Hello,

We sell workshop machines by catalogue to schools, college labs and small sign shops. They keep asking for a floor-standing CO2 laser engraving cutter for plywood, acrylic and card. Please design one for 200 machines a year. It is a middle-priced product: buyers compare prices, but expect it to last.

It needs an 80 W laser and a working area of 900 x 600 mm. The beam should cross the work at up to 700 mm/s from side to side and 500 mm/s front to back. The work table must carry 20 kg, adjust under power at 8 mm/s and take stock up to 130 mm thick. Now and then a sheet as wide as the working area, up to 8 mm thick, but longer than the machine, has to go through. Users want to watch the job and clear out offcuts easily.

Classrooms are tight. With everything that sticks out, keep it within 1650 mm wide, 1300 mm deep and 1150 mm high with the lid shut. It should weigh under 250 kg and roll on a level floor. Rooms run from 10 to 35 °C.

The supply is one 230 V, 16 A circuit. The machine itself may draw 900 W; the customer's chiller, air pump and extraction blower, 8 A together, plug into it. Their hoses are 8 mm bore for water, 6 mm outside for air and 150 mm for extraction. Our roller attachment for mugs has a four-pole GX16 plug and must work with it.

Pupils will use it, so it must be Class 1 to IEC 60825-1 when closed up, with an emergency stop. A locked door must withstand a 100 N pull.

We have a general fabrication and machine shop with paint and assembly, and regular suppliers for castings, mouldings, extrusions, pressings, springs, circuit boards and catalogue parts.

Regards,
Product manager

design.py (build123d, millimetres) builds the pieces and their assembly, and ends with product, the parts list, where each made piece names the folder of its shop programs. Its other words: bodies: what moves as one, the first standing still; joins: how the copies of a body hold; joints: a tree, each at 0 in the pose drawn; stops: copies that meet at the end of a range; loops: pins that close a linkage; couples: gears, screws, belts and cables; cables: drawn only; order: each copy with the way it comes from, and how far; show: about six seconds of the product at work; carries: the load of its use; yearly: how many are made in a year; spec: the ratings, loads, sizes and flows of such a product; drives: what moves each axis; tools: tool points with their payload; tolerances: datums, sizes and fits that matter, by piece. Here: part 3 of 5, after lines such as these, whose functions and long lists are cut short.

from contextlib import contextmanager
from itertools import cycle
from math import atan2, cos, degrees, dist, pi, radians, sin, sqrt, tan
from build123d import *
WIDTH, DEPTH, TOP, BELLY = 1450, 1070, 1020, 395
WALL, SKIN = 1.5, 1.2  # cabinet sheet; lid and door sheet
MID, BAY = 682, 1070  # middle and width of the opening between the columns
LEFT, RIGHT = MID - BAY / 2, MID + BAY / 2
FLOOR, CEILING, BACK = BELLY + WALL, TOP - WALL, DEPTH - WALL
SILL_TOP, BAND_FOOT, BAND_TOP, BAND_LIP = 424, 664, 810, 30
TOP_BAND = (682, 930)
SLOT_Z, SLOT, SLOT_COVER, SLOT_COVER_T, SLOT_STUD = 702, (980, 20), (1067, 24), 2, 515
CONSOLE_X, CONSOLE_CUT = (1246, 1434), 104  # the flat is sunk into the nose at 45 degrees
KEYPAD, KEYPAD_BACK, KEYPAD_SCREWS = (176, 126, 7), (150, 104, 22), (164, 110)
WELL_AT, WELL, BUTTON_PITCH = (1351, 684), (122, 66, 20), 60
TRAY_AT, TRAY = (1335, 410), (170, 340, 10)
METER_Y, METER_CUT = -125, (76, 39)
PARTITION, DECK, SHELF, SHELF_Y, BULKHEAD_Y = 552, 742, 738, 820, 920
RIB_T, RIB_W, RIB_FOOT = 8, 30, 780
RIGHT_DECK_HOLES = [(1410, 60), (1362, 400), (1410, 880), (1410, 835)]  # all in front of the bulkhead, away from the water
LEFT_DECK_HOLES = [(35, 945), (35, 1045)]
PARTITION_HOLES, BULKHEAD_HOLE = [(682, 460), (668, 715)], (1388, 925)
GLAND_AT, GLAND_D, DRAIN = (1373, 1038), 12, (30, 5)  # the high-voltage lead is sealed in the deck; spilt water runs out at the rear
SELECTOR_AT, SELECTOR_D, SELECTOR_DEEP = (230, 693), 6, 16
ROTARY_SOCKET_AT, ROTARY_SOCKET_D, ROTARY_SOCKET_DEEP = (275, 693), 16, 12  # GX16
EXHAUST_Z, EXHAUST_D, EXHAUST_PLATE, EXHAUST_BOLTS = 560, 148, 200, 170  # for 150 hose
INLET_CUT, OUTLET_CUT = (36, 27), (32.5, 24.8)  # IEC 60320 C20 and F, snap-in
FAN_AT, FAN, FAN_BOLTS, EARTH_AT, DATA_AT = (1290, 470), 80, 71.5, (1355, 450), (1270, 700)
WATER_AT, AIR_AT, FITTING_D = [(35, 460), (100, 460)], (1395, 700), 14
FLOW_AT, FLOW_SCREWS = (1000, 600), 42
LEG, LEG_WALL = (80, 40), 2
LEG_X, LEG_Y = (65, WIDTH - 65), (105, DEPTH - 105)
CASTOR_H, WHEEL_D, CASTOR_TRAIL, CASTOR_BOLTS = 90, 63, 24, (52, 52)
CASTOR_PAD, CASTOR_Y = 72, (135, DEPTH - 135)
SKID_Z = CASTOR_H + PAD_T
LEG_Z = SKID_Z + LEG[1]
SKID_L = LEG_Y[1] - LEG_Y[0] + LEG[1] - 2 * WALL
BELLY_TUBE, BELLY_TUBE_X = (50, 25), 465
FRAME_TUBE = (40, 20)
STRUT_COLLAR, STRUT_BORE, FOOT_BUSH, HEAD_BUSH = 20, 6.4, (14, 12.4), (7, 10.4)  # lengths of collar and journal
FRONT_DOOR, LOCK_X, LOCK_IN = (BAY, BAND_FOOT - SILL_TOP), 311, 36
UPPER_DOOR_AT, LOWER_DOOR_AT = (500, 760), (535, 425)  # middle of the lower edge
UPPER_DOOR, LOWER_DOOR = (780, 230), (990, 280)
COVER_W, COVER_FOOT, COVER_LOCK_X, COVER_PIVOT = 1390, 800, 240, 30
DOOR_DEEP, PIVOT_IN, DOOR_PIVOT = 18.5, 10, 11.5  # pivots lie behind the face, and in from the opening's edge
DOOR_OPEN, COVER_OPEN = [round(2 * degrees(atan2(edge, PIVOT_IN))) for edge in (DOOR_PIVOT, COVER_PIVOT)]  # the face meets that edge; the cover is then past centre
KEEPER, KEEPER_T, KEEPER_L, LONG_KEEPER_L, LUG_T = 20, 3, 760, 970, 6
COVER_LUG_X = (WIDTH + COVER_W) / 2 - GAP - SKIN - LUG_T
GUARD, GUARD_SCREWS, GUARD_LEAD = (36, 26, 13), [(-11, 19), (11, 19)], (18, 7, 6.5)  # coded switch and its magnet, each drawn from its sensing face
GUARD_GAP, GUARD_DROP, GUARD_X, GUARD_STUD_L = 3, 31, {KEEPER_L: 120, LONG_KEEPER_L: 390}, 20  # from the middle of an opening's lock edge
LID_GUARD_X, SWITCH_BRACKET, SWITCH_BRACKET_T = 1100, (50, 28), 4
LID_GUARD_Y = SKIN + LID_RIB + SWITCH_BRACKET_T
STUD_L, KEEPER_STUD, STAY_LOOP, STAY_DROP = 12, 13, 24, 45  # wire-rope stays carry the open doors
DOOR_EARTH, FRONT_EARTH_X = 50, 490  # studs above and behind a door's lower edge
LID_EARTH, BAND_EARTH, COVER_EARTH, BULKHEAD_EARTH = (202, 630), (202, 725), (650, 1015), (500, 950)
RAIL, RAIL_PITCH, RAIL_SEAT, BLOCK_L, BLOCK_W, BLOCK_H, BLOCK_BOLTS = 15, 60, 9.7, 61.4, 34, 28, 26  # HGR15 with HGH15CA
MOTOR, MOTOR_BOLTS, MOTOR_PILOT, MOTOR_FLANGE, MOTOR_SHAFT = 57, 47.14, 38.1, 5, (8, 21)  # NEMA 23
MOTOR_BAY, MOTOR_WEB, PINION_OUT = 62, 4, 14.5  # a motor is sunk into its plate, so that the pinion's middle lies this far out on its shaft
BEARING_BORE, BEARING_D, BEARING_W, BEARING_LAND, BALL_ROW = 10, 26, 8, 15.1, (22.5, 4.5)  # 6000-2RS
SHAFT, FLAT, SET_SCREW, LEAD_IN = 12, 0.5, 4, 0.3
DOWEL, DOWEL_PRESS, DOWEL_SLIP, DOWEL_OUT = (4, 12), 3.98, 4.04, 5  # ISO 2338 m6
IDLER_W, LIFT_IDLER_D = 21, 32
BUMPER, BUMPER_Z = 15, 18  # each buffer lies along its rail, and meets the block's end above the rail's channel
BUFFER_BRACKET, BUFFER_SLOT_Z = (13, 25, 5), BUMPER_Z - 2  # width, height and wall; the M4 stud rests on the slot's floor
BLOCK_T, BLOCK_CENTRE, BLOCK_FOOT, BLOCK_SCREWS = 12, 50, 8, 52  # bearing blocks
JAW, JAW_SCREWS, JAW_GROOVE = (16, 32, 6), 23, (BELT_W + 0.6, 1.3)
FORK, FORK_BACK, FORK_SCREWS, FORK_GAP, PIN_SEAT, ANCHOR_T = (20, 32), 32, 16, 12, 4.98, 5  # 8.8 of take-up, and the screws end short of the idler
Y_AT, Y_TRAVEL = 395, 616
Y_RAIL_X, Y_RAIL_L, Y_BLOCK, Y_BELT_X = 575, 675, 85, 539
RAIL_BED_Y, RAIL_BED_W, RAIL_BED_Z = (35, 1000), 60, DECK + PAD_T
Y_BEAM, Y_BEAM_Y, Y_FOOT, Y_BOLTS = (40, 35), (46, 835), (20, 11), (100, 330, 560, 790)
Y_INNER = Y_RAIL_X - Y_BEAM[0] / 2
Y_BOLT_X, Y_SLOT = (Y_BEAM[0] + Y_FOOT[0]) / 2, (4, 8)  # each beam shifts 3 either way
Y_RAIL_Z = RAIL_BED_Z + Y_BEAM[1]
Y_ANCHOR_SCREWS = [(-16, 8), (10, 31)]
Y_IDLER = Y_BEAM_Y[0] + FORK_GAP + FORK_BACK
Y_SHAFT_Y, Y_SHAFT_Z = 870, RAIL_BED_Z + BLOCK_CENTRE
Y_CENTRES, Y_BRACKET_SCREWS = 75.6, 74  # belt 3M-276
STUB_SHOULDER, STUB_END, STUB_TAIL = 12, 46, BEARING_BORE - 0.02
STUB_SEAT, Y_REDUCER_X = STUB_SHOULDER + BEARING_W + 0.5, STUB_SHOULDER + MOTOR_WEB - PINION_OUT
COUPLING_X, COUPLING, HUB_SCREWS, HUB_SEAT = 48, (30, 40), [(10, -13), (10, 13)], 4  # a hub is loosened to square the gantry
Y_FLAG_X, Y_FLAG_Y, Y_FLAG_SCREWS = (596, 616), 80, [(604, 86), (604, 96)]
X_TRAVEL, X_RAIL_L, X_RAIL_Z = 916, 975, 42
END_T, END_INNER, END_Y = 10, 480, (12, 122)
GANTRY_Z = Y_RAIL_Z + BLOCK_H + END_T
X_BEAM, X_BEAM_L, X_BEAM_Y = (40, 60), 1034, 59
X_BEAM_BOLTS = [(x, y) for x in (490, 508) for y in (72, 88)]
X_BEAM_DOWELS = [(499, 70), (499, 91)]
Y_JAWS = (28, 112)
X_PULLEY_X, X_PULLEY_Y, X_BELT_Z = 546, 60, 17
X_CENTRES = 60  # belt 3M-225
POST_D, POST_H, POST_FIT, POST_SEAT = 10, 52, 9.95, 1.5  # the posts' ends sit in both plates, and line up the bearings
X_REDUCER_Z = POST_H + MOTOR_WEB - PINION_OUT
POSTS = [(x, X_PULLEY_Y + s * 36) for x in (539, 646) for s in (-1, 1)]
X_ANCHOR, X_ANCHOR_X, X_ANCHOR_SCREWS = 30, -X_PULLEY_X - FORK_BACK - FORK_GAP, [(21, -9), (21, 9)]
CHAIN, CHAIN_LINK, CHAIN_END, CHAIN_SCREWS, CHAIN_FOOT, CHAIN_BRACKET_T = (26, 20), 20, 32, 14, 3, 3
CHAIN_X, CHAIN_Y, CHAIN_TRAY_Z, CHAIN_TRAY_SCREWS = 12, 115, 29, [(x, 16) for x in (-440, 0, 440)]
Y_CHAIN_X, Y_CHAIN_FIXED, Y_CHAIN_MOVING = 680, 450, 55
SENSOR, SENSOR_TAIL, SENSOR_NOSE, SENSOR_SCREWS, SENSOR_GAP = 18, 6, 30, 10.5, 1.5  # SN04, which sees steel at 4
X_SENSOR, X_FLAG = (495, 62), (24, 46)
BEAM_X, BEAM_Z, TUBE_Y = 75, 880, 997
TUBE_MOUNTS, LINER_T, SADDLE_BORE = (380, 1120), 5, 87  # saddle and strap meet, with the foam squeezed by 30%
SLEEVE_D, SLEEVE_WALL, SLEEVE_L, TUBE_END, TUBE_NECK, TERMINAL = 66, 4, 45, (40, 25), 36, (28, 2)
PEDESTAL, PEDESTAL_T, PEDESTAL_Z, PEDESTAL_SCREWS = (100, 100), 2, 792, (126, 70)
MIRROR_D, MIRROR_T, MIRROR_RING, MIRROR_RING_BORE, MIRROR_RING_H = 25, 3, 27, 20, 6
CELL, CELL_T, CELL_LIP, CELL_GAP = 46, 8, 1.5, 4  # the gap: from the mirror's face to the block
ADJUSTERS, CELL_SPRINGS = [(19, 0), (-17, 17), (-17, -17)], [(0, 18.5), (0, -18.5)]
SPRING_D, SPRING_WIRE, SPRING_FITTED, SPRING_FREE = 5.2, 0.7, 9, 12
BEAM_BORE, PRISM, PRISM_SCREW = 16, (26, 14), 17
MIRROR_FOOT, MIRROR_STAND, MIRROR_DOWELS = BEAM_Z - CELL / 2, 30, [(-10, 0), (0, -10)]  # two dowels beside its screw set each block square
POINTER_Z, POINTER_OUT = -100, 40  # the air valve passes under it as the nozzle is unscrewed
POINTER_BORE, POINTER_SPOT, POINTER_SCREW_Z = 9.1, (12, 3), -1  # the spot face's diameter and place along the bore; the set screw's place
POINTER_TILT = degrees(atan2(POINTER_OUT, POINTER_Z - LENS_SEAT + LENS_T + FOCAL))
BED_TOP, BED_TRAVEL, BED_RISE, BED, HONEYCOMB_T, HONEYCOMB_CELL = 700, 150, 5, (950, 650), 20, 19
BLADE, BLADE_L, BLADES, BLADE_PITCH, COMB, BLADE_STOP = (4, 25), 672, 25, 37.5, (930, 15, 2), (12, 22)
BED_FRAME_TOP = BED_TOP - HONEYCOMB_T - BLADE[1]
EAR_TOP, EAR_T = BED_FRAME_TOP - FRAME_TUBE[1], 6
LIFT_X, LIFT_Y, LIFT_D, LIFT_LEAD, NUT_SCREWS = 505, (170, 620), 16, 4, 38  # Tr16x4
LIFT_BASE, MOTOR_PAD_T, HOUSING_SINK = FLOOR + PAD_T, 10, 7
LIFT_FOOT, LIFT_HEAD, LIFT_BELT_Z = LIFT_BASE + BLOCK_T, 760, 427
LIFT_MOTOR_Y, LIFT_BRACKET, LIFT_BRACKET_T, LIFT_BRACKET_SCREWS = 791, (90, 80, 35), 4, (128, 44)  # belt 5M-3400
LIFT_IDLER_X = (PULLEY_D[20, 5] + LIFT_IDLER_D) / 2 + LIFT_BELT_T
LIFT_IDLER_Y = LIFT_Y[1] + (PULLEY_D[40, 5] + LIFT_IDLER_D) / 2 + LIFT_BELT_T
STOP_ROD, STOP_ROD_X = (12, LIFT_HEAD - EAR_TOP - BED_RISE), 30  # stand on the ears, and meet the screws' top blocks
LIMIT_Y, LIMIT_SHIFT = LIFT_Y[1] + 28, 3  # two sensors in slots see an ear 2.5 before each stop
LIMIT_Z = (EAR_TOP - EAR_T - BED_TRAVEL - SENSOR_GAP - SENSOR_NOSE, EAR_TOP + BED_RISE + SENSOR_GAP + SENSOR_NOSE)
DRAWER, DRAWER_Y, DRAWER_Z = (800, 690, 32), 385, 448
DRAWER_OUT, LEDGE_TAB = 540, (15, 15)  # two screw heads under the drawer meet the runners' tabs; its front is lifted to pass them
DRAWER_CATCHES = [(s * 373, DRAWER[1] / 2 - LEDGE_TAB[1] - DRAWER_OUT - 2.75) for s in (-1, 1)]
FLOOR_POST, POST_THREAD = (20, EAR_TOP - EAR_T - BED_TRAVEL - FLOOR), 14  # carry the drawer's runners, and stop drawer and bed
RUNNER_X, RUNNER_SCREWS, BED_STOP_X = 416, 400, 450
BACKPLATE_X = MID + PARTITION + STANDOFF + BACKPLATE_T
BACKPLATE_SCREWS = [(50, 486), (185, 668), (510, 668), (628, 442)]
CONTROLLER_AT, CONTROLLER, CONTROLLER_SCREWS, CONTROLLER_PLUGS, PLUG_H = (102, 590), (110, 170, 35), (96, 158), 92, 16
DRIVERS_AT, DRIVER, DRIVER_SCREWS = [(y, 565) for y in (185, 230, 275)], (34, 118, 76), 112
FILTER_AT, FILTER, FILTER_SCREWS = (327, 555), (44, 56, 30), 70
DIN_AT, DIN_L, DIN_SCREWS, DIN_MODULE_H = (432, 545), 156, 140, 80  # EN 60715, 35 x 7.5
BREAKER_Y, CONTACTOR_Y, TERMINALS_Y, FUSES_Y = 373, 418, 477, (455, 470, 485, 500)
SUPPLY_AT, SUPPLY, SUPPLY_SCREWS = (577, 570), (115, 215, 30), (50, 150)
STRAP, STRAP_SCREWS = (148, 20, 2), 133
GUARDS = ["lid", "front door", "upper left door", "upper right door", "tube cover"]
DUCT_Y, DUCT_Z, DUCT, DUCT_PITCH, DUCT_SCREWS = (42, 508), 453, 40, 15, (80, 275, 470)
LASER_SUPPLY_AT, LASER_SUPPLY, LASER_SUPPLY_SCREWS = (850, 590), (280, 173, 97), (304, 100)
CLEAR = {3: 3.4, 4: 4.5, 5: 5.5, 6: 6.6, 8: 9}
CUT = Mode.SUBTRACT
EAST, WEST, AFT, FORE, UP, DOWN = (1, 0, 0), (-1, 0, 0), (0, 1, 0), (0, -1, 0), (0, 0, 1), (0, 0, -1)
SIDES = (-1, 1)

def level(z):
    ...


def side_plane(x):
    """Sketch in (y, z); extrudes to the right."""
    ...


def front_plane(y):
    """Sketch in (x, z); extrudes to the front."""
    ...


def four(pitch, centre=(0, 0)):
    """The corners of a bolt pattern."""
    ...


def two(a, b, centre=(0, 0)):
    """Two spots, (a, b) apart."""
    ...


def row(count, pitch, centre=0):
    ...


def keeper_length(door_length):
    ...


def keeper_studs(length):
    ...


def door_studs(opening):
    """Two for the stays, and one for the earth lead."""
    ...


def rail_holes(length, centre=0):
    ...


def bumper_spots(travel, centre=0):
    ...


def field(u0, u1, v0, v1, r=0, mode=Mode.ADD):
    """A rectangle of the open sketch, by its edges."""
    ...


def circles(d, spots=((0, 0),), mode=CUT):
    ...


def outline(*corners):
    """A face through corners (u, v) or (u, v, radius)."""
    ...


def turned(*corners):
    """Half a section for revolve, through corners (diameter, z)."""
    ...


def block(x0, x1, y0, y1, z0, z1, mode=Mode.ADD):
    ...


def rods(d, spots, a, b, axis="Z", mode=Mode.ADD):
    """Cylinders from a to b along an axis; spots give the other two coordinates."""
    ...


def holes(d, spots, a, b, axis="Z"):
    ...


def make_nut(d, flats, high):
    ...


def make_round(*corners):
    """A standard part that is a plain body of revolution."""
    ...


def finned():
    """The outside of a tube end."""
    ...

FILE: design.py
def make_anode_sleeve():
    """A cup over the whole live end of the tube, and on over the glass neck."""
    bore = SLEEVE_D - 2 * SLEEVE_WALL
    with BuildPart() as sleeve:
        revolve(turned((0, -SLEEVE_WALL), (SLEEVE_D, -SLEEVE_WALL, 2), (SLEEVE_D, SLEEVE_L), (bore, SLEEVE_L), (bore, 0), (0, 0)))
        holes(6, [(0, TERMINAL[1])], TERMINAL[0], SLEEVE_D, "X")  # grips the lead
    return sleeve.part


def make_anode_potting():
    bore, (tip, z) = SLEEVE_D - 2 * SLEEVE_WALL, TERMINAL
    with BuildPart() as potting:
        revolve(turned(*finned(), (TUBE_NECK, TUBE_END[1]), (TUBE_NECK, SLEEVE_L), (bore, SLEEVE_L), (bore, 0)))
        holes(3.1, [(0, z)], 0, tip, "X")
        holes(6, [(0, z)], tip, SLEEVE_D, "X")
    return potting.part


def make_fitting():
    with BuildPart() as fitting:
        revolve(turned((6, -28), (9, -28), (9, -10), (FITTING_D, -10), (FITTING_D, 0), (9, 0), (9, 24), (6, 24)))
        add(make_nut(6, 19, 5))
    return fitting.part


def make_air_fitting():
    with BuildPart() as fitting:
        revolve(turned((6, -28), (11, -28), (11, -24), (FITTING_D, -24), (FITTING_D, 0), (11, 0), (11, 8), (6, 8), (6, -7), (4, -7), (4, -13), (6, -13)))
        add(make_nut(6, 19, 5))
    return fitting.part


def make_flow_switch():
    with BuildPart() as switch:
        block(-15, 15, -30, 30, 0, 42)
        rods(9, [(0, 28.5)], -48, 48, "Y")
        holes(6, [(0, 28.5)], -48, 48, "Y")
        block(-FLOW_SCREWS / 2 - 6, FLOW_SCREWS / 2 + 6, -12, 12, 0, 2)
        holes(CLEAR[4], two(FLOW_SCREWS, 0), 0, 2)
    return switch.part


def make_air_valve():
    with BuildPart() as valve:
        revolve(turned((0, -4), (5, -4), (5, 0), (10, 0), (10, 30), (4, 30), (4, 34), (8, 34), (8, 39), (0, 39)))
        rods(9, [(0, 23)], 0, 18, "X")
        holes(2.5, [(0, 0)], -4, 25)
        holes(3, [(0, 23)], 0, 18, "X")
        holes(6, [(0, 23)], 6, 18, "X")  # push-in socket
    return valve.part


# ======== Bought: electrical units, each drawn from the middle of its mounting face


def make_keypad():
    with BuildPart() as keypad:
        with BuildSketch():
            RectangleRounded(*KEYPAD[:2], 6)
        extrude(amount=KEYPAD[2])
        chamfer(keypad.edges().group_by(Axis.Z)[-1], 1.5)
        with BuildSketch():
            RectangleRounded(*KEYPAD_BACK[:2], 3)
        extrude(amount=-KEYPAD_BACK[2])
        holes(3, four(KEYPAD_SCREWS), 0, 6)
    return keypad.part


def make_screen():
    with BuildPart() as screen:
        with BuildSketch():
            Rectangle(112, 68)
        extrude(amount=0.6)
    return screen.part


def make_keys():
    """The membrane: function keys below and beside the screen, and the jog ring."""
    with BuildPart() as keys:
        with BuildSketch():
            add(outline((-82, -57), (82, -57), (82, 57), (36, 57), (36, -15), (-82, -15)))
        extrude(amount=0.3)
        with BuildSketch():
            with Locations((-28, -36)), GridLocations(21, 19, 5, 2):
                RectangleRounded(17, 14, 2)
            with Locations((59, 24)), GridLocations(21, 20, 2, 3):
                RectangleRounded(17, 14, 2)
            with Locations((56, -34)):
                Circle(20)
                Circle(10, mode=CUT)
                Circle(7)
        extrude(amount=1.5)
    return keys.part


def make_stop_button():
    return make_round((0, -45), (20, -45), (20, -14), (22, -14), (22, 0), (29, 0), (29, 10), (20, 10), (20, 18), (40, 18), (40, 30, 6), (0, 32))


def make_start_switch():
    with BuildPart() as switch:
        revolve(turned((0, -45), (20, -45), (20, -14), (22, -14), (22, 0), (30, 0), (30, 10), (26, 13), (16, 13), (16, 15), (0, 15)))
        block(-0.8, 0.8, -4, 4, 5, 15, CUT)  # keyway
    return switch.part


def snap_in(cut, deep, rim, t):
    """A housing that snaps into a panel of thickness t, with a sprung barb at each end."""
    x, y = cut[0] / 2 - 0.1, cut[1] / 2 - 0.1
    with BuildPart() as housing:
        block(-x - 2, x + 2, -y - 2, y + 2, 0, rim)
        block(-x, x, -y, y, -deep, 0)
        with BuildSketch(front_plane(0)):
            for s in SIDES:
                add(outline((s * x, -t), (s * (x + 0.6), -t), (s * x, -t - 5)))
        extrude(amount=4, both=True)
        for s in SIDES:
            block(s * (x - 1), s * (x - 2.2), -y, y, -14, 0, CUT)
    return housing.part


def make_meter():
    with BuildPart() as meter:
        add(snap_in(METER_CUT, 22, 7, SKIN))
        block(-30, 30, -13, 13, 6, 7, CUT)
    return meter.part


def make_mains_inlet():
    with BuildPart() as inlet:
        add(snap_in(INLET_CUT, 26, 2.5, WALL))
        block(-14.5, 14.5, -10.5, 10.5, -18, 2.5, CUT)
        for x, y in ((-6.5, -4), (0, 4), (6.5, -4)):
            block(x - 2.5, x + 2.5, y - 1, y + 1, -18, -1)
    return inlet.part


def make_mains_outlet():
    with BuildPart() as outlet:
        add(snap_in(OUTLET_CUT, 26, 2.5, WALL))
        for x, y in ((-7, -2), (0, 2), (7, -2)):
            block(x - 1.2, x + 1.2, y - 2.5, y + 2.5, -13, 2.5, CUT)
    return outlet.part


def make_data_socket():
    with BuildPart() as socket:
        add(snap_in(OUTLET_CUT, 26, 2.5, WALL))
        block(-12.5, -0.5, -4, 4, -13, 2.5, CUT)  # RJ45
        block(3, 11.5, -4, 4, -7, 2.5, CUT)  # USB B
    return socket.part


def make_fan():
    with BuildPart() as fan:
        with BuildSketch():
            RectangleRounded(FAN, FAN, 4)
            circles(FAN - 4)
            Circle(16)
            with PolarLocations(26, 7):
                Rectangle(28, 5, rotation=20)
            circles(4, four(FAN_BOLTS))
        extrude(amount=25)
    return fan.part


def make_controller():
    length, high, deep = CONTROLLER
    with BuildPart() as controller:
        with BuildSketch():
            RectangleRounded(length, high, 4)
            circles(CLEAR[4], four(CONTROLLER_SCREWS))
        extrude(amount=2)
        block(-40, 40, -high / 2, high / 2, 2, deep)
    return controller.part


def make_plug_row(ways):
    """Keyed screw plugs at 5 mm pitch, along y."""
    with BuildPart() as plugs:
        block(-6, 6, -2.5 * ways, 2.5 * ways, 0, PLUG_H)
        with BuildSketch(level(PLUG_H)), GridLocations(0, 5, 1, ways):
            Rectangle(4, 3)
        extrude(amount=-1.5, mode=CUT)
    return plugs.part


def make_driver():
    wide, high, deep = DRIVER
    with BuildPart() as driver:
        with BuildSketch():
            Rectangle(wide, high)
            with Locations(*two(0, high)):
                SlotCenterToCenter(high - DRIVER_SCREWS, CLEAR[4], rotation=90, mode=CUT)
        extrude(amount=2)
        block(-wide / 2, wide / 2, 10 - high / 2, high / 2 - 10, 2, deep)
        for z in row(5, 8, 52):  # cooling fins
            block(-wide / 2, 7 - wide / 2, -high / 2, high / 2, z - 2, z + 2, CUT)
    return driver.part


def make_mains_filter():
    with BuildPart() as can:
        with BuildSketch():
            SlotOverall(FILTER_SCREWS + 12, 20, rotation=90)
            circles(CLEAR[4], two(0, FILTER_SCREWS))
        extrude(amount=2)
        with BuildSketch():
            RectangleRounded(*FILTER[:2], 4)
        extrude(amount=FILTER[2])
    return can.part


def make_din_rail():
    with BuildPart() as rail:
        with BuildSketch(side_plane(0)):
            field(-13.5, 13.5, 0, 7.5)
            field(-17.5, 17.5, 6.5, 7.5)
            field(-12.5, 12.5, 1, 7.5, mode=CUT)
        extrude(amount=DIN_L / 2, both=True)
        holes(CLEAR[4], two(DIN_SCREWS, 0), 0, 1)
    return rail.part


def din_module(wide, shoulder, deep, ways):
    """A housing that snaps onto the 35 mm rail, with a row of screw terminals above and below."""
    with BuildPart() as module:
        with BuildSketch(side_plane(0)):
            field(-DIN_MODULE_H / 2, DIN_MODULE_H / 2, 7.5, shoulder)
            field(-22.5, 22.5, shoulder, deep)
            for s in SIDES:
                add(outline((s * 17.55, 7.5), (s * 17.55, 6.45), (s * 17, 6.45), (s * 17.8, 3), (s * 18.8, 3), (s * 18.8, 7.5)))
        extrude(amount=wide / 2, both=True)
        holes(4.5, [(x, s * (DIN_MODULE_H / 2 - 6)) for x in row(ways, wide / ways) for s in SIDES], shoulder - 3, shoulder)
    return module.part


def make_breaker():
    with BuildPart() as breaker:
        add(din_module(36, 52, 72, 2))
        block(-15, 15, 0, 8, 72, 82)  # toggle
    return breaker.part


def make_contactor():
    return din_module(45, 62, 84, 4)


def make_terminal_row():
    with BuildPart() as terminals:
        add(din_module(60, 36, 46, 10))
        for y in FUSES_Y:  # hinged carriers for 5 x 20 fuses
            block(*row(2, 8, y - TERMINALS_Y), -20, 20, 46, 58)
    return terminals.part


def make_logic_supply():
    wide, high, deep = SUPPLY
    with BuildPart() as supply:
        block(-wide / 2, wide / 2, -high / 2, high / 2, 0, deep)
        block(5 - wide / 2, wide / 2 - 5, -high / 2, 14 - high / 2, deep - 4, deep, CUT)  # terminal strip
        with BuildSketch(level(deep)):
            with Locations((-15, 55)):
                Circle(28)
                Circle(12, mode=CUT)
            with Locations((0, -60)), GridLocations(44, 8, 2, 5):
                Rectangle(34, 3)
        extrude(amount=-2, mode=CUT)
        holes(4, four(SUPPLY_SCREWS), 0, 7)
    return supply.part


def make_laser_supply():
    length, high, deep = LASER_SUPPLY
    with BuildPart() as supply:
        block(-length / 2, length / 2, -high / 2, high / 2, 0, deep)
        block(-length / 2 - 6, -length / 2, -70, 6, 64, 88)  # mains and control terminals
        with BuildSketch(side_plane(length / 2)), Locations((0, deep / 2)):  # fan guard
            for d in (68, 52, 36):
                Circle(d / 2)
                Circle(d / 2 - 4, mode=CUT)
        extrude(amount=-3, mode=CUT)
        rods(12, [(68, 75)], length / 2, length / 2 + 10, "X")  # high-voltage outlet
        block(-length / 2 - 20, length / 2 + 20, -high / 2, high / 2, 0, 2)
        holes(CLEAR[4], four(LASER_SUPPLY_SCREWS), 0, 2)
    return supply.part


def make_wire_duct():
    length = DUCT_Y[1] - DUCT_Y[0]
    with BuildPart() as duct:
        with BuildSketch(side_plane(0)):
            field(-DUCT / 2, DUCT / 2, 0, DUCT)
            field(1.5 - DUCT / 2, DUCT / 2 - 1.5, 2, DUCT, mode=CUT)
            for s in SIDES:
                add(outline((s * DUCT / 2, DUCT), (s * DUCT / 2, DUCT - 3), (s * (DUCT / 2 + 0.6), DUCT - 3)))
        extrude(amount=length / 2, both=True)
        with BuildSketch(level(6)), GridLocations(DUCT_PITCH, 0, length // DUCT_PITCH, 1):
            Rectangle(8, 2 * DUCT)
        extrude(amount=DUCT - 12, mode=CUT)
        holes(CLEAR[4], [(y - sum(DUCT_Y) / 2, 0) for y in DUCT_SCREWS], 0, 2)
    return duct.part

def make_duct_cover():
    half = DUCT / 2
    with BuildPart() as cover:
        with BuildSketch(side_plane(0)):
            flank = [(half + 0.7, 0), (half + 0.7, -3.05), (half + 0.05, -3.05), (half + 0.9, -6), (half + 1.8, -6), (half + 1.8, 1.2)]
            add(outline(*flank, *[(-y, z) for y, z in flank[::-1]]))
        extrude(amount=(DUCT_Y[1] - DUCT_Y[0]) / 2, both=True)
    return cover.part


def make_guard_case():
    """The switch and its magnet have the same case; the sensing face is y = 0."""
    wide, long, high = GUARD
    with BuildPart() as case:
        with BuildSketch():
            field(-wide / 2, wide / 2, 0, long, 2)
            circles(CLEAR[3], GUARD_SCREWS)
        extrude(amount=high)
    return case.part


def make_selector():
    with BuildPart() as switch:
        revolve(turned((0, -WALL), (SELECTOR_D, -WALL), (SELECTOR_D, 6), (2.5, 6), (3, 16), (0, 16)))
        block(-11, 11, -6.5, 6.5, -SELECTOR_DEEP, -WALL)
    return switch.part


def make_rotary_socket():
    with BuildPart() as socket:
        revolve(turned((0, -ROTARY_SOCKET_DEEP), (ROTARY_SOCKET_D, -ROTARY_SOCKET_DEEP), (ROTARY_SOCKET_D, 0), (19, 0), (19, 2), (15, 2), (15, 7), (12.5, 7), (12.5, -3), (0, -3)))
        rods(1.5, four(5), -3, 4)
        block(-1, 1, 5, 7, -3, 7)  # key
    return socket.part


def make_home_sensor():
    """The sensing end points along +y."""
    with BuildPart() as sensor:
        block(-SENSOR / 2, SENSOR / 2, -SENSOR_TAIL, SENSOR_NOSE, 0, SENSOR)
        holes(3.2, two(SENSOR_SCREWS, 0), 0, SENSOR)
    return sensor.part


def make_light_strip():
    with BuildPart() as strip:
        block(-450, 450, -8, 8, 0, 7)
    return strip.part


# ======== Where each copy goes, written in the order of assembly

PLACES, BODIES, JOINS, JOINTS, COUPLES, STOPS, LOOPS = {}, {"cabinet": []}, [], [], [], [], []
ORDER = []
open_steps, open_body = [ORDER], ["cabinet"]


def at(x, y, z, way=UP, side=None):
    """A place whose z points along way, and whose x along side."""
    return Location(Plane((x, y, z), side or (EAST if way[0] == 0 else AFT), way))


def numbers(vector, digits=4):
    return [round(v, digits) + 0 for v in vector]


def onward_from(here, corner):
    """The next corner of a way; None keeps a coordinate."""
    return Vector(*[old if new is None else new for old, new in zip(here, corner)])


def axis_of(place):
    return numbers(place.z_axis.direction)


def copies(piece, places, body=None):
    """Notes where copies stand and what they move with; gives their names."""
    stand = PLACES.setdefault(piece, [])
    first = len(stand)
    stand += [places] if isinstance(places, Location) else places
    names = [f"{piece}-{k + 1}" for k in range(first, len(stand))]
    BODIES.setdefault(body or open_body[-1], []).extend(names)
    return names


def place_of(name):
    piece, _, number = name.rpartition("-")
    return PLACES[piece][int(number) - 1]


def step(names, out, then=(), **more):
    """out leads from the place outward: mm along each copy's own z, one move, or a list of moves; then leads on to an opening of the cabinet.

    A word for out says how a belt goes on.
    """
    if isinstance(out, str):
        open_steps[-1].append({"put": names, "in_place": out})
    elif isinstance(out, list):
        open_steps[-1].append({"put": names, "path": out, **more})
    elif isinstance(out, tuple) and then:
        step(names, [out, *then], **more)
    elif isinstance(out, tuple):
        open_steps[-1].append({"put": names, "from": numbers(Vector(out).normalized()), "travel": round(Vector(out).length), **more})
    else:
        ways = {}
        for name in names:
            ways.setdefault(tuple(out * v for v in axis_of(place_of(name))), []).append(name)
        for way, alike in ways.items():
            step(alike, way, then, **more)


def join(kind, these, those):
    """Pairs them off; the shorter list repeats."""
    pairs = zip(these, cycle(those)) if len(these) >= len(those) else zip(cycle(these), those)
    JOINS.extend([a, b, kind] for a, b in pairs)


def fit(piece, places=Location(), out=30, body=None, then=(), **joined):
    names = copies(piece, places, body)
    step(names, out, then)
    for kind, others in joined.items():
        join(kind, names, others)
    return names


def screws(piece, frame, spots, z, way=UP, **more):
    """Screws whose heads bear at z of a frame."""
    return fit(piece, [frame * at(x, y, z, way) for x, y in spots], int(piece.rpartition("x")[2]) + 3, **more)


def dowels(face, spots, host):
    """Pressed in so that they stand out of a face."""
    fit("Dowel", [face * Pos(x, y, DOWEL_OUT - DOWEL[1]) for x, y in spots], press=host)


@contextmanager
def bench(name, out, body=None, **more):
    """What is fitted inside is built aside, and goes in as one."""
    open_steps.append([])
    open_body.append(body or open_body[-1])
    yield
    open_body.pop()
    steps = open_steps.pop()
    open_steps[-1].append({"group": name, "steps": steps})
    step(["@" + name], out, **more)


def along(place, travel):
    return tuple(travel * v for v in axis_of(place))


def by_way_of(place, travel, *corners):
    """Moves from a place along its z, and on through corners."""
    moves, here = [along(place, travel)], (place * Pos(0, 0, travel)).position
    for corner in corners:
        there = onward_from(here, corner)
        moves.append(numbers(there - here))
        here = there
    return moves


def joint(body, kind, on, place, **more):
    """Each joint bears the name of the body that it moves, and acts along the z of its place."""
    JOINTS.append({"name": body, "type": kind, "on": on, "moves": body, "at": numbers(place.position), "axis": axis_of(place), **more})


def stop(name, value, these, those):
    STOPS.append({"joint": name, "at": value, "between": [these[0], those[0]]})


def belted(follows, drive, wheel, driver, belt, **more):
    COUPLES.append({"follows": follows, "drive": drive, "between": [wheel[0], driver[0]], "belt": belt[0], **more})


def bearing(seat, shaft, body, housing_body, travel=20):
    """Presses a 6000 onto its journal by the inner ring; the outer ring will slide into the seat that opens at z = 0."""
    place = seat * Pos(0, 0, -BEARING_W)
    outer, inner = copies("Bearing outer ring", place, housing_body), copies("Bearing inner ring", place, body)
    step(outer + inner, -travel)
    join("press", inner, shaft)


def pulley(piece, place, d, out, body):
    """Its set screw bears on the flat of a shaft that runs along z."""
    wheel = fit(piece, place, out, body)
    fit("Set screw", place * at(d / 2 - FLAT + SET_SCREW, 0, 0, EAST), 32, body)
    return wheel


def stepper(size, place, body, pinion, nuts=True):
    """The pinion goes on first, and passes through the pilot hole; gives the motor's two parts, and the pinion."""
    with bench(body, along(place, -40)):
        motor = copies(f"{size} stator", place) + copies(f"{size} rotor", place, body)
        step(motor, 30)
        wheel = pulley(pinion, place * Pos(0, 0, PINION_OUT), MOTOR_SHAFT[0], 30, body)
    screws("Cap screw M4x16" if nuts else "Cap screw M4x10", place, four(MOTOR_BOLTS), -MOTOR_FLANGE, DOWN)
    if nuts:
        fit("Stop nut M4", [place * Pos(x, y, MOTOR_WEB) for x, y in four(MOTOR_BOLTS)])
    joint(body, "hinge", open_body[-1], place)
    return motor, wheel


def foot_screws(seat, then, pitch=BLOCK_SCREWS):
    screws("Sems screw M5x16", seat * at(0, -BLOCK_CENTRE, -BLOCK_T / 2, AFT), two(pitch, 0), BLOCK_FOOT, then=then)


def pivot_lugs(name, jamb, sides=SIDES):
    hinge, length, _, _ = OPENINGS[name]
    fit("Pivot lug", [hinge * at(s * length / 2, 0, 0, (s, 0, 0), (0, -s, 0)) for s in sides], along(hinge, -15), weld=jamb)


def lead_studs(piece, places, sheet, t):
    """Flush studs whose nuts take the eye of an earth lead or a stay; gives the points where these leave."""
    fit(piece, places, -15, press=sheet)
    fit("Keps nut", [place * Pos(0, 0, t) for place in places], 15)
    return [(place * Pos(0, 0, STUD_L - 3)).position for place in places]


def earth_studs(names, z, sheet):
    cabinet_earths.update(zip(names, lead_studs("Cabinet stud", [at(*EARTH_SPOTS[name], z - WALL) for name in names], sheet, WALL)))


def door_keeper(name, lintel):
    _, length, edge, _ = OPENINGS[name]
    place, length = edge * at(0, KEEPER_T, -WALL - KEEPER, UP, WEST), keeper_length(length)
    keepers[name] = fit("Door keeper" if length == KEEPER_L else "Long door keeper", place, -15, weld=lintel)
    if name in LEAVES:
        stay_tops[name] = lead_studs("Cabinet stud", [place * Pos(spot) for spot in keeper_studs(length)[::-1]], keepers[name], KEEPER_T)


def chain_end(place, sheet=0):
    """Screwed into a plate, or through a sheet of the thickness given."""
    fit("Chain end", place)
    screws("Button screw M3x10", place, two(0, CHAIN_SCREWS), CHAIN_FOOT, then=[(0, 0, 30)])
    if sheet:
        fit("Stop nut M3", [place * at(x, y, -sheet, DOWN) for x, y in two(0, CHAIN_SCREWS)], 70)


def guide(axis, place, body, out=30):
    """A rail with its block; gives the block."""
    carriage = copies(f"{axis} rail block", place, body)
    step(copies(f"{axis} rail", place, "gantry" if axis == "X" else "cabinet") + carriage, out)
    return carriage


def rail_screws(place, length, covered, **more):
    """Those that lie open, or those that the block covers until it is pushed along."""
    spots = [x for x in rail_holes(length) if (abs(x) < BLOCK_L) == covered]
    step(copies("Cap screw M4x16", [place * Pos(x, 0, RAIL_SEAT) for x in spots]), 30, **more)


def buffers(place, travel):
    """They face the block's ends from brackets in the rail's seat; gives the two buffers."""
    wall, spots = BUFFER_BRACKET[2], bumper_spots(travel)
    heels = [place * at(x, 0, 0, UP, (-s, 0, 0)) * Pos(-wall - BUMPER / 2, 0) for s, x in zip(SIDES, spots)]
    fit("Buffer bracket", heels)
    screws("Cap screw M4x12", place, [(x, 0) for x in spots], wall)
    bumpers = fit("Bumper", [heel * at(wall, 0, BUMPER_Z, EAST) for heel in heels], along(place, 30))
    fit("Keps nut", [heel * at(0, 0, BUMPER_Z, WEST) for heel in heels], 6, then=[along(place, 30)])
    return bumpers


def fixed_guide(axis, place, length, travel, body):
    """A guide that is screwed down at once; gives its block and its buffers."""
    carriage = guide(axis, place, body)
    rail_screws(place, length, False)
    rail_screws(place, length, True, aside={carriage[0]: numbers(place.x_axis.direction * 2 * RAIL_PITCH)})
    return carriage, buffers(place, travel)


def tensioner(place, body):
    """An idler in its fork, drawn toward the anchor by two screws with lock nuts."""
    anchor = place * at(-FORK_BACK - FORK_GAP, 0, 0, WEST)
    screws("Cap screw M4x25", anchor, two(FORK_SCREWS, 0), ANCHOR_T)
    fit("Nut M4", [anchor * at(x, y, 0, DOWN) for x, y in two(FORK_SCREWS, 0)], 22, then=[(0, 0, 30)])
    with bench(body, [numbers(place.x_axis.direction * 10), (0, 0, 60)]):
        fork = fit("Idler fork", place)
        axle = place * at(0, 0, 0, AFT)
        wheel = copies("Idler wheel", axle, body)
        step(wheel + copies("Idler sleeve", axle), tuple(numbers(place.x_axis.direction * 30)))
        fit("Idler pin", axle * Pos(0, 0, -FORK[1] / 2), 40, press=fork)
    joint(body, "hinge", open_body[-1], axle)
    return wheel


def gas_spring(piece, name, foot, head, leaf):
    """Hung between two bushes; gives its two parts."""
    rod, tube, span = f"{name} spring rod", f"{name} spring tube", (0, *tuple(head.position - foot.position)[1:])
    top = (head * Pos(0, 0, HEAD_BUSH[0] + HEAD_BUSH[1] / 2)).position
    eye = at(*(top - span), axis_of(head), span)
    joint(rod, "hinge", "cabinet", eye)
    joint(tube, "slide", rod, eye * at(Vector(span).length / 2, 0, 0, EAST))
    LOOPS.append({"between": [tube, leaf], "at": numbers(top), "axis": EAST})
    return copies(f"{piece} rod", eye, rod) + copies(f"{piece} tube", eye, tube)


def mirror_cell(prism_place):
    face = prism_place * SLANT
    back = CELL_T - CELL_LIP
    fit("Mirror plate", face)
    fit("Mirror", face)
    fit("Mirror ring", face * Pos(0, 0, MIRROR_T))
    fit("Adjuster nut", [face * Pos(x, y, back) for x, y in ADJUSTERS])
    fit("Adjuster", [face * Pos(x, y, -CELL_GAP) for x, y in ADJUSTERS], 20)
    fit("Mirror spring", [face * Pos(x, y, back) for x, y in CELL_SPRINGS])
    screws("Cap screw M3x25", face, CELL_SPRINGS, back + SPRING_FITTED)


SLANT = at(0, 0, 0, (1, 0, 1), (1, 0, -1))
POINTER = at(0, POINTER_OUT, 0, (0, sin(radians(POINTER_TILT)), cos(radians(POINTER_TILT))))
POINTER_SCREW = tuple((POINTER * Pos(0, 0, POINTER_SCREW_Z)).position)[1:]
GANTRY, HEAD = Pos(MID, Y_AT, GANTRY_Z), Pos(MID, Y_AT, BEAM_Z)
CONSOLE = at(sum(CONSOLE_X) / 2, CONSOLE_CUT / 2, TOP - CONSOLE_CUT / 2, (0, -1, 1))
BACKPLATE = at(BACKPLATE_X, 0, 0, EAST)
EAR_SCREWS = four(CONTROLLER_SCREWS, CONTROLLER_AT) + two(0, FILTER_SCREWS, FILTER_AT) + [spot for centre in DRIVERS_AT for spot in two(0, DRIVER_SCREWS, centre)]
EAR_SCREWS += four((STRAP_SCREWS, SUPPLY_SCREWS[1]), SUPPLY_AT)
LIMITS = [at(MID + PARTITION, LIMIT_Y, z, WEST, side) for z, side in zip(LIMIT_Z, (FORE, AFT))]
EARTH = at(EARTH_AT[0], DEPTH, EARTH_AT[1], FORE)
CORNERS = [(s, y) for s in SIDES for y in LIFT_Y]
# Each door: its piece, its place, its opening and its locks
LEAVES = {
    "front door": ("Front door", at(MID, 0, SILL_TOP, FORE), FRONT_DOOR, (-LOCK_X, LOCK_X)),
    "upper left door": ("Upper side door", at(0, *UPPER_DOOR_AT, WEST, FORE), UPPER_DOOR, (0,)),
    "lower left door": ("Lower side door", at(0, *LOWER_DOOR_AT, WEST, FORE), LOWER_DOOR, (0,)),
    "upper right door": ("Upper side door", at(WIDTH, *UPPER_DOOR_AT, EAST), UPPER_DOOR, (0,)),
    "lower right door": ("Lower side door", at(WIDTH, *LOWER_DOOR_AT, EAST), LOWER_DOOR, (0,)),
}
# Each opening: the middle of its hinge line, its length, the middle of its lock edge, and its locks
OPENINGS = {name: (place * Pos(0, DOOR_PIVOT, -PIVOT_IN), length, place * Pos(0, height), locks) for name, (_, place, (length, height), locks) in LEAVES.items()}
OPENINGS["tube cover"] = (at(WIDTH / 2, TOP_BAND[1] + COVER_PIVOT, TOP - PIVOT_IN), COVER_W, at(WIDTH / 2, DEPTH, COVER_FOOT, AFT), (-COVER_LOCK_X, COVER_LOCK_X))
SWITCHES = {name: edge * Pos(GUARD_X[keeper_length(length)], -GUARD_DROP, -DOOR_DEEP) for name, (_, length, edge, _) in OPENINGS.items() if name in GUARDS}
SWITCHES["lid"], LID_MAGNET = at(LID_GUARD_X, LID_GUARD_Y, BAND_TOP, AFT), at(LID_GUARD_X, LID_GUARD_Y, BAND_TOP + GUARD_GAP, AFT, WEST)
LOW_DOORS = [name for name in LEAVES if "upper" not in name]
EARTH_SPOTS = {name: tuple((place * Pos(door_studs(opening)[-1][0], 0, -DOOR_EARTH)).position)[:2] for name, (_, place, opening, _) in LEAVES.items()}
keepers, stay_tops, stay_ends, cabinet_earths, leaf_earths = {}, {}, {}, {}, {}

# ---- 1. The cabinet is MIG welded along its laps, its outer seams are ground flush, all seams are sealed, and it is coated as one
floor = fit("Floor", at(WIDTH / 2, DEPTH / 2, BELLY, DOWN))
earth_studs(LOW_DOORS, FLOOR, floor)
belly_tubes = fit("Belly tube", [at(MID + s * BELLY_TUBE_X, BACK, BELLY - BELLY_TUBE[1] / 2, FORE) for s in SIDES], (0, 0, -40), weld=floor)
fit("Belly tube cap", [at(MID + s * BELLY_TUBE_X, y, BELLY - BELLY_TUBE[1] / 2, way) for y, way in ((WALL, FORE), (BACK, AFT)) for s in SIDES], weld=belly_tubes)
legs = fit("Leg", [at(x, y, LEG_Z) for y in LEG_Y for x in LEG_X], -40, weld=floor)
skids = fit("Skid", [at(x, (DEPTH + SKID_L) / 2, SKID_Z + LEG[1] / 2, FORE) for x in LEG_X], (0, 0, -40), weld=legs)
fit("Skid cap", [at(x, (DEPTH + s * SKID_L) / 2, SKID_Z + LEG[1] / 2, (0, s, 0)) for s in SIDES for x in LEG_X], weld=skids)
fit("Castor pad", [at(x, y, CASTOR_H) for y in CASTOR_Y for x in LEG_X], -30, weld=skids)
cross_tubes = fit("Cross tube", [at(3 * WALL, y, FLOOR + FRAME_TUBE[1] / 2, EAST, FORE) for y in LEG_Y], (0, 0, 40), weld=floor)
fit("Lift bed", [at(MID + s * LIFT_X, Y_AT, FLOOR) for s in SIDES], weld=floor)
fit("Lift motor pad", at(MID, LIFT_MOTOR_Y, FLOOR), weld=floor)
fit("Floor post", [at(x, y, FLOOR) for x, y in four((2 * RUNNER_X, RUNNER_SCREWS), (MID, DRAWER_Y))], weld=floor)
drawer_stops = fit("Floor post", [at(MID + s * 300, DRAWER_Y + (DRAWER[1] + FLOOR_POST[0]) / 2, FLOOR) for s in SIDES], weld=floor)
bed_stops = fit("Floor post", [at(MID + s * BED_STOP_X, y, FLOOR) for s, y in CORNERS], weld=floor)
left_partition = fit("Left partition", weld=floor + cross_tubes)
right_partition = fit("Right partition", weld=floor + cross_tubes)
partitions = left_partition + right_partition
fit("Standoff M4", [at(MID + PARTITION, y, z, EAST) for y, z in BACKPLATE_SCREWS], -15, press=right_partition)
fit("Clinch nut M4", [at(MID - PARTITION, y, z, EAST) for y, z in two(FLOW_SCREWS, 0, FLOW_AT)], press=left_partition)
fit("Clinch nut M4", [at(MID + PARTITION, y, z, WEST) for y, z in four(LASER_SUPPLY_SCREWS, LASER_SUPPLY_AT)], press=right_partition)
earth_studs(["upper left door"], DECK, left_partition)
earth_studs(["upper right door"], DECK, right_partition)
shelf = fit("Tube shelf", weld=partitions)
fit("Clinch nut M5", [at(x, y, SHELF - WALL, DOWN) for mount in TUBE_MOUNTS for x, y in four(PEDESTAL_SCREWS, (mount, TUBE_Y))], press=shelf)
fit("Reducer pad", at(MID, Y_SHAFT_Y, SHELF), weld=shelf)
rail_beds = fit("Rail bed", [at(MID - Y_INNER, 0, RAIL_BED_Z, DOWN, WEST), at(MID + Y_INNER, 0, DECK)], (0, 0, 30), weld=partitions)
fit("Mirror post", at(BEAM_X + PRISM_SCREW, TUBE_Y - PRISM_SCREW, RAIL_BED_Z, UP, FORE), weld=rail_beds[:1])
bulkhead = fit("Bulkhead", weld=partitions + shelf)
cabinet_earths["tube cover"], = lead_studs("Cabinet stud", [at(BULKHEAD_EARTH[0], BULKHEAD_Y, BULKHEAD_EARTH[1], AFT)], bulkhead, WALL)
side_walls = []
for s, side, x, wall in zip(SIDES, ("left", "right"), (0, WIDTH), partitions):
    with bench(f"{side} wall", (s * 30, 0, 0)):
        side_walls += fit(f"{side.title()} side wall", Pos(x, 0, 0), weld=floor + bulkhead + [wall])
        for name in (f"upper {side} door", f"lower {side} door"):
            pivot_lugs(name, side_walls[-1:])
            door_keeper(name, side_walls[-1:])
with bench("rear wall", (0, 30, 0)):
    rear_panel = fit("Rear panel", weld=floor + side_walls + partitions + shelf)
    fit("Clinch nut M5", [at(x, BACK, z, FORE) for x, z in four(EXHAUST_BOLTS, (MID, EXHAUST_Z))], press=rear_panel)
    lead_studs("Earth stud", [EARTH], rear_panel, WALL)
    fit("Cabinet stud", [at(MID + s * SLOT_STUD, BACK, SLOT_Z, AFT) for s in SIDES], -20, press=rear_panel)
    door_keeper("tube cover", rear_panel)
fit("Strut anchor", Pos(COVER_LUG_X, 0, 0), (0, -30, 30), weld=right_partition + rear_panel)
skins = []
for s, side, x in zip(SIDES, ("Left", "Right"), (LEFT, RIGHT)):
    with bench(f"{side.lower()} column", [(0, 0, 20), (0, -200, 0)]):
        skin = fit(f"{side} column skin")
        if side == "Right":
            console_cheeks = fit("Console cheek", [Pos(CONSOLE_X[0] - WALL, 0, 0), Pos(CONSOLE_X[1], 0, 0)], (0, 30, -30), weld=skin)
            fit("Console plate", CONSOLE, -30, weld=console_cheeks)
            fit("Button well", at(WELL_AT[0], WALL + WELL[2], WELL_AT[1], AFT), weld=skin)
            meter_tray = fit("Meter tray", at(*TRAY_AT, CEILING - TRAY[2], DOWN), weld=skin)
        fit("Column rib", Pos(x - RIB_T * (s < 0), 0, 0), (-s * 30, 0, 0), weld=skin)
        for name in ("front door", "tube cover"):
            pivot_lugs(name, skin, [s])
    skins += skin
for neighbours in (side_walls, partitions, floor):
    join("weld", skins, neighbours)
sill = fit("Front sill", out=(0, -30, 0), weld=skins + floor)
with bench("front band", (0, -50, 0)):
    front_band = fit("Front band", weld=skins)
    door_keeper("front door", front_band)
    fit("Switch bracket", SWITCHES["lid"], (0, 0, -20), weld=front_band)
top_band = fit("Top band", out=40, weld=skins + bulkhead)
cabinet_earths["lid"], = lead_studs("Cabinet stud", [at(*BAND_EARTH, TOP, DOWN)], top_band, WALL)

# ---- 2. Castors and grommets
for pad in [at(x, y, CASTOR_H, UP, side) for y in CASTOR_Y for x, side in zip(LEG_X, (EAST, WEST))]:
    step(copies("Castor fork", pad) + copies("Castor wheel", pad * at(CASTOR_TRAIL, 0, WHEEL_D / 2 - CASTOR_H, AFT)), (0, 0, -30))
    screws("Button screw M6x10", pad, four(CASTOR_BOLTS), -3, DOWN)
fit("Grommet", [at(x, y, DECK) for x, y in LEFT_DECK_HOLES], snap=left_partition)
fit("Grommet", [at(x, y, DECK) for x, y in RIGHT_DECK_HOLES] + [at(MID + PARTITION, y, z, WEST) for y, z in PARTITION_HOLES], snap=right_partition)
fit("Grommet", at(BULKHEAD_HOLE[0], BULKHEAD_Y + WALL, BULKHEAD_HOLE[1], AFT), snap=bulkhead)
fit("Gland", at(*GLAND_AT, DECK))
fit("Gland nut", at(*GLAND_AT, DECK - WALL, DOWN))

# ---- 3. Lift and bed
lift_pulleys = []
for number, (s, y) in enumerate(CORNERS, 1):
    body, foot = f"lift screw {number}", at(MID + s * LIFT_X, y, LIFT_FOOT, UP, (-s, 0, 0))
    fit("Foot housing", foot * Pos(0, 0, -BLOCK_T))
    screws("Sems screw M5x12", foot, two(0, BLOCK_SCREWS), -HOUSING_SINK)
    with bench(body, [(0, 0, 80), (-s * 60, 0, 0)]):
        screw, nut = copies("Lift screw", foot, body), copies("Lift nut", at(MID + s * LIFT_X, y, EAR_TOP - EAR_T), "bed")
        step(screw + nut, 30)
        lift_pulleys += pulley("Lift pulley", foot * Pos(0, 0, LIFT_BELT_Z - LIFT_FOOT), SHAFT, -50, body)
        for seat in (foot, foot * at(0, 0, LIFT_HEAD - LIFT_FOOT, DOWN)):
            bearing(seat, screw, body, "cabinet")
    joint(body, "hinge", "cabinet", foot)
    COUPLES.append({"follows": body, "drive": "bed", "ratio": -360 / LIFT_LEAD, "between": screw + nut, "unit": True})
lift_bracket = at(MID, LIFT_MOTOR_Y, FLOOR + MOTOR_PAD_T)
lift_top = FLOOR + MOTOR_PAD_T + LIFT_BRACKET[2]
with bench("lift drive", (0, 0, 50)):
    fit("Lift motor bracket", lift_bracket)
    lift_motor, lift_pinion = stepper("Long", at(MID, LIFT_MOTOR_Y, lift_top, DOWN), "lift motor", "Lift pinion", nuts=False)
lift_belt = fit("Lift belt", at(MID, 0, LIFT_BELT_Z), "wound")
screws("Button screw M6x10", lift_bracket, four(LIFT_BRACKET_SCREWS), LIFT_BRACKET_T, then=[(0, 0, 40)])
belted("lift motor", "lift screw 1", lift_pinion, lift_pulleys, lift_belt)  # the one belt turns all four screws
for number, s in enumerate(SIDES, 1):
    body, axle = f"lift idler {number}", at(MID + s * LIFT_IDLER_X, LIFT_IDLER_Y, LIFT_BELT_Z)
    fit("Idler spacer", axle * Pos(0, 0, FLOOR + MOTOR_PAD_T - LIFT_BELT_Z))
    wheel = copies("Lift idler wheel", axle, body)
    step(wheel + copies("Lift idler sleeve", axle), [(s * 25, 25, 0), (0, 0, 40)])
    screws("Button screw M8x40", axle, [(0, 0)], IDLER_W / 2)
    joint(body, "hinge", "cabinet", axle)
    belted(body, "lift screw 1", wheel, lift_pulleys, lift_belt, crossed=True)
runners = [at(MID + s * RUNNER_X, DRAWER_Y, FLOOR + FLOOR_POST[1], UP, (s, 0, 0)) for s in SIDES]
ledges = fit("Drawer runner", runners)
underside = at(MID, DRAWER_Y, DRAWER_Z, DOWN)
with bench("drawer", [(0, 0, 3.2), (0, -760, 0)], "drawer"):
    drawer = fit("Scrap drawer", underside)
    catches = screws("Cap screw M3x6", underside, DRAWER_CATCHES, 0)
    fit("Stop nut M3", [underside * at(x, y, -SKIN, DOWN) for x, y in DRAWER_CATCHES])
for runner in runners:
    fit("Drawer lip", runner * Pos(0, 0, WALL))
    screws("Button screw M5x10", runner, two(0, RUNNER_SCREWS), 2 * WALL)
joint("drawer", "slide", "cabinet", at(MID, DRAWER_Y, DRAWER_Z, FORE), range=[0, DRAWER_OUT], after={"front door lock 1": 90, "front door lock 2": 90, "front door": DOOR_OPEN})
stop("drawer", DRAWER_OUT, catches, ledges)
stop("drawer", 0, drawer, drawer_stops)
with bench("bed frame", [(0, 0, 150), (0, 60, 0), (-1300, 0, 0)], "bed"):
    tube_z = BED_FRAME_TOP - FRAME_TUBE[1] / 2
    long_tubes = fit("Bed long tube", [at(MID - BED[0] / 2, y, tube_z, EAST) for y in row(2, BED[1] - FRAME_TUBE[0], Y_AT)], (0, 0, 30))
    for s in SIDES:
        short_tube = fit("Bed short tube", at(MID + s * (BED[0] - FRAME_TUBE[0]) / 2, Y_AT + BED[1] / 2 - FRAME_TUBE[0], tube_z, FORE), (0, 0, 30), weld=long_tubes)
        ears = fit("Bed ear", [at(MID + s * LIFT_X, y, EAR_TOP, UP, (s, 0, 0)) for y in LIFT_Y], -30, weld=short_tube)
        stop_rods = fit("Bed stop", [at(MID + s * (LIFT_X + STOP_ROD_X), y, EAR_TOP) for y in LIFT_Y], weld=ears)
    rims = [at(MID, Y_AT + s * BED[1] / 2, BED_FRAME_TOP, (0, s, 0), (-s, 0, 0)) for s in SIDES]
    combs = fit("Blade comb", rims, weld=long_tubes)
    fit("Blade stop", rims, weld=combs)
for s, y in CORNERS:
    screws("Sems screw M5x16", at(MID + s * LIFT_X, y, EAR_TOP), two(0, NUT_SCREWS), 0, body="bed")
joint("bed", "slide", "cabinet", at(MID, Y_AT, EAR_TOP), range=[-BED_TRAVEL, BED_RISE])  # it is jogged from the keypad between its limits, and never homed
stop("bed", -BED_TRAVEL, ears, bed_stops[2:])
for limit in LIMITS:
    fit("Home sensor", limit, by_way_of(limit, 10, (None, 760, None), (None, None, BEAM_Z), (MID, Y_AT, None)))
    screws("Cap screw M3x25", limit, two(SENSOR_SCREWS, 0), SENSOR, then=[(0, 90, 0)])
    fit("Stop nut M3", [limit * at(x, y, -WALL, DOWN) for x, y in two(SENSOR_SCREWS, 0)], 240)
blades = fit("Blade", [at(x, Y_AT + BLADE_L / 2, BED_FRAME_TOP, FORE) for x in row(BLADES, BLADE_PITCH, MID)], [(0, 0, 170), (0, -60, 0)], "bed")
for tube in long_tubes:
    join("rests", blades, [tube])
honeycomb = fit("Honeycomb", at(MID, Y_AT, BED_TOP - HONEYCOMB_T), [(0, 0, 150), (0, -60, 0)], "bed", rests=blades[::6])  # it rests on every blade

# ---- 4. Y drive, Y beams, and the lift screws' top bearings
y_shaft = at(MID, Y_SHAFT_Y, Y_SHAFT_Z, WEST, UP)
inner_seats, outer_seats = [[at(MID + s * x, Y_SHAFT_Y, Y_SHAFT_Z, (-s, 0, 0), (0, -s, 0)) for s in SIDES] for x in (STUB_SHOULDER, Y_INNER)]
y_pulleys = []
with bench("Y drive", [(0, 0, 15), (0, -40, 0), (-1300, 0, 0)]):
    stub = fit("Stub shaft", y_shaft, body="Y shaft")
    y_wheel = pulley("Pulley 60", y_shaft * Pos(0, 0, -Y_REDUCER_X), SHAFT, 65, "Y shaft")
    y_reducer_belt = fit("Y reducer belt", y_shaft * Pos(0, 0, -Y_REDUCER_X), "wound")
    for piece, seat in zip(("Bearing block", "Y motor bracket"), inner_seats):
        bearing(seat, stub, "Y shaft", "cabinet", 45)
        fit(piece, seat, -45)
    y_motor, y_pinion = stepper("Long", y_shaft * Pos(Y_CENTRES, 0, -STUB_SHOULDER - MOTOR_WEB), "Y motor", "Pinion 20")
    for s, seat in zip(SIDES, outer_seats):
        outward = at(MID, Y_SHAFT_Y, Y_SHAFT_Z, (s, 0, 0), UP)
        coupling = fit("Coupling", outward * Pos(0, 0, COUPLING_X), body="Y shaft", clamp=stub)
        shaft = fit("Cross shaft", outward, body="Y shaft")
        join("clamp", coupling, shaft)
        fit("Cap screw M4x12", [outward * at(x, HUB_SEAT, COUPLING_X + z, AFT) for x, z in HUB_SCREWS], body="Y shaft")
        y_pulleys.append(pulley("Pulley 24", outward * Pos(0, 0, Y_BELT_X), SHAFT, 45, "Y shaft"))
        bearing(seat, shaft, "Y shaft", "cabinet")
        fit("Bearing block", seat, -20)
for seat, shift, pitch in zip(inner_seats + outer_seats, (-60, -80, 60, -60), (BLOCK_SCREWS, Y_BRACKET_SCREWS, BLOCK_SCREWS, BLOCK_SCREWS)):
    foot_screws(seat, [(0, 0, 60), (shift, 0, 0), (0, -300, 0)], pitch)
joint("Y shaft", "hinge", "cabinet", y_shaft)
y_belts, y_idlers = [], []
left_rail, right_rail = [at(MID + s * Y_RAIL_X, Y_AT + Y_BLOCK, Y_RAIL_Z, UP, AFT) for s in SIDES]
for s, side in zip(SIDES, ("Left", "Right")):
    beam, over_the_band = at(MID + s * Y_RAIL_X, 0, RAIL_BED_Z), [(0, 0, 70), (-s * 120, 0, 0), (0, -860, 0)]
    fit("Levelling shim", [beam * at(0, y, 0, UP, (s, 0, 0)) for y in Y_BOLTS], over_the_band)
    with bench(f"{side} Y beam", over_the_band):
        fit(f"{side} Y beam", beam)
        if side == "Left":
            y_block, y_buffers = fixed_guide("Y", left_rail, Y_RAIL_L, Y_TRAVEL, "gantry")
        else:
            buffers(right_rail, Y_TRAVEL)
        fit("Y anchor", beam * at(0, Y_BEAM_Y[0] - ANCHOR_T * (s < 0), 0, (0, -s, 0), (s, 0, 0)), (0, -20, 0))
        screws("Cap screw M4x16", beam * at(0, Y_BEAM_Y[0], 0, FORE), [(s * x, z) for x, z in Y_ANCHOR_SCREWS], ANCHOR_T)
        y_idlers.append(tensioner(at(MID + s * Y_BELT_X, Y_IDLER, Y_SHAFT_Z, UP, AFT), f"{side.lower()} Y idler"))
    screws("Sems screw M6x20", beam, [(s * Y_BOLT_X, y) for y in Y_BOLTS], Y_FOOT[1], then=[(0, 0, 30), (0, 30, 0)])
    y_belts.append(fit("Y belt", at(MID + s * Y_BELT_X, Y_IDLER, Y_SHAFT_Z, EAST), "wound"))
for s, y in CORNERS:
    seat = at(MID + s * LIFT_X, y, LIFT_HEAD, DOWN, (0, -s, 0))
    top_block = fit("Bearing block", seat, [(0, 0, 12), (-s * 60, 0, 0)])
    foot_screws(seat, [(-s * 30, 0, 0)])
stop("bed", BED_RISE, stop_rods[1:], top_block)

# ---- 5. Gantry, X drive and head
with bench("gantry", [(0, 0, 15), (1500, 0, 0)], "gantry"):
    fit("X beam", GANTRY)
    end_plates = []
    for s, side in zip(SIDES, ("Left", "Right")):
        with bench(f"{side.lower()} end plate", (0, 0, -30)):
            end_plates += fit(f"{side} end plate", GANTRY)
            dowels(GANTRY, [(s * x, y) for x, y in X_BEAM_DOWELS], end_plates[-1:])
        screws("Cap screw M4x16", GANTRY, [(s * x, y) for x, y in X_BEAM_BOLTS], -END_T, DOWN)
    x_block, x_buffers = fixed_guide("X", GANTRY * at(0, X_BEAM_Y, X_RAIL_Z, FORE), X_RAIL_L, X_TRAVEL, "head")
    riser = GANTRY * Pos(BEAM_X + PRISM_SCREW - MID, PRISM_SCREW)
    dowels(riser, MIRROR_DOWELS, end_plates[:1])
    fit("Mirror riser", riser)
    screws("Cap screw M6x20", riser, [(0, 0)], -END_T, DOWN)
    fit("Y flag", GANTRY * Pos(0, 0, -END_T), -20)
    screws("Button screw M3x10", GANTRY, Y_FLAG_SCREWS, -END_T - WALL, DOWN)
    guide("Y", right_rail, "gantry", -30)  # the X drive covers this block's screws
    screws("Cap screw M4x10", GANTRY, four(BLOCK_BOLTS, (Y_RAIL_X, Y_BLOCK)), -4.5)
    jack = GANTRY * Pos(X_PULLEY_X, X_PULLEY_Y)
    upper_seat = jack * at(0, 0, POST_H, DOWN)
    with bench("jackshaft", (0, 0, 80), "jackshaft"):
        jackshaft = fit("Jackshaft", jack)
        x_pulley = pulley("Pulley 24", jack * Pos(0, 0, X_BELT_Z), SHAFT, -40, "jackshaft")
        x_wheel = pulley("Pulley 48", jack * Pos(0, 0, X_REDUCER_Z), SHAFT, 40, "jackshaft")
        for seat in (jack, upper_seat):
            bearing(seat, jackshaft, "jackshaft", "gantry")
    x_reducer_belt = fit("X reducer belt", jack * Pos(0, 0, X_REDUCER_Z), "wound")
    fit("Motor post", [GANTRY * Pos(x, y, POST_H / 2) for x, y in POSTS])
    with bench("X drive", (0, 0, 40)):
        fit("X motor plate", upper_seat)
        x_motor, x_pinion = stepper("Short", upper_seat * Pos(X_CENTRES, 0, -MOTOR_WEB), "X motor", "Pinion 20")
    screws("Cap screw M5x70", GANTRY, POSTS, POST_H + END_T)
    fit("Chain tray", GANTRY, (0, 30, 0))
    fit("Cap screw M3x6", [GANTRY * at(x, X_BEAM_Y + X_BEAM[0] + SKIN, z, AFT) for x, z in CHAIN_TRAY_SCREWS])
    chain_end(GANTRY * at(CHAIN_X, CHAIN_Y, CHAIN_TRAY_Z, UP, WEST), SKIN)
    chain_end(GANTRY * at(Y_CHAIN_X, Y_CHAIN_MOVING, 0, UP, AFT))
    x_sensor = GANTRY * at(*X_SENSOR, X_BEAM[1], UP, WEST)
    fit("Home sensor", x_sensor)
    screws("Cap screw M3x25", x_sensor, two(SENSOR_SCREWS, 0), SENSOR)
riders = [name for body in ("gantry", "head", "jackshaft", "X motor") for name in BODIES[body]]
rail_screws(right_rail, Y_RAIL_L, False)
rail_screws(right_rail, Y_RAIL_L, True, aside=dict.fromkeys(riders, (0, -2 * RAIL_PITCH, 0)))
open_body.append("gantry")
screws("Cap screw M4x10", GANTRY, four(BLOCK_BOLTS, (-Y_RAIL_X, Y_BLOCK)), -4.5, then=[(0, 0, 40)])
for s in SIDES:
    y_jaws = fit("Belt jaw", [GANTRY * at(s * Y_BELT_X, y, -END_T, UP, AFT) for y in Y_JAWS], [(0, 0, -6), (-s * 40, 0, 0), (0, -150, 0)])
    screws("Cap screw M4x16", GANTRY, [spot for y in Y_JAWS for spot in two(JAW_SCREWS, 0, (s * Y_BELT_X, y))], 0, then=[(0, 0, 70), (-s * 100, 0, 0)])
joint("gantry", "slide", "cabinet", at(MID, Y_AT + Y_BLOCK, Y_SHAFT_Z, AFT), range=[-Y_TRAVEL / 2, Y_TRAVEL / 2])  # from buffer to buffer
joint("jackshaft", "hinge", "gantry", jack)
x_anchor = GANTRY * at(X_ANCHOR_X, X_PULLEY_Y, 0, UP, WEST)
fit("X anchor", x_anchor)
screws("Cap screw M4x12", x_anchor, X_ANCHOR_SCREWS, ANCHOR_T)
x_idler = tensioner(GANTRY * at(-X_PULLEY_X, X_PULLEY_Y, X_BELT_Z, FORE), "X idler")
x_belt = fit("X belt", GANTRY * Pos(-X_PULLEY_X, X_PULLEY_Y, X_BELT_Z), "threaded")
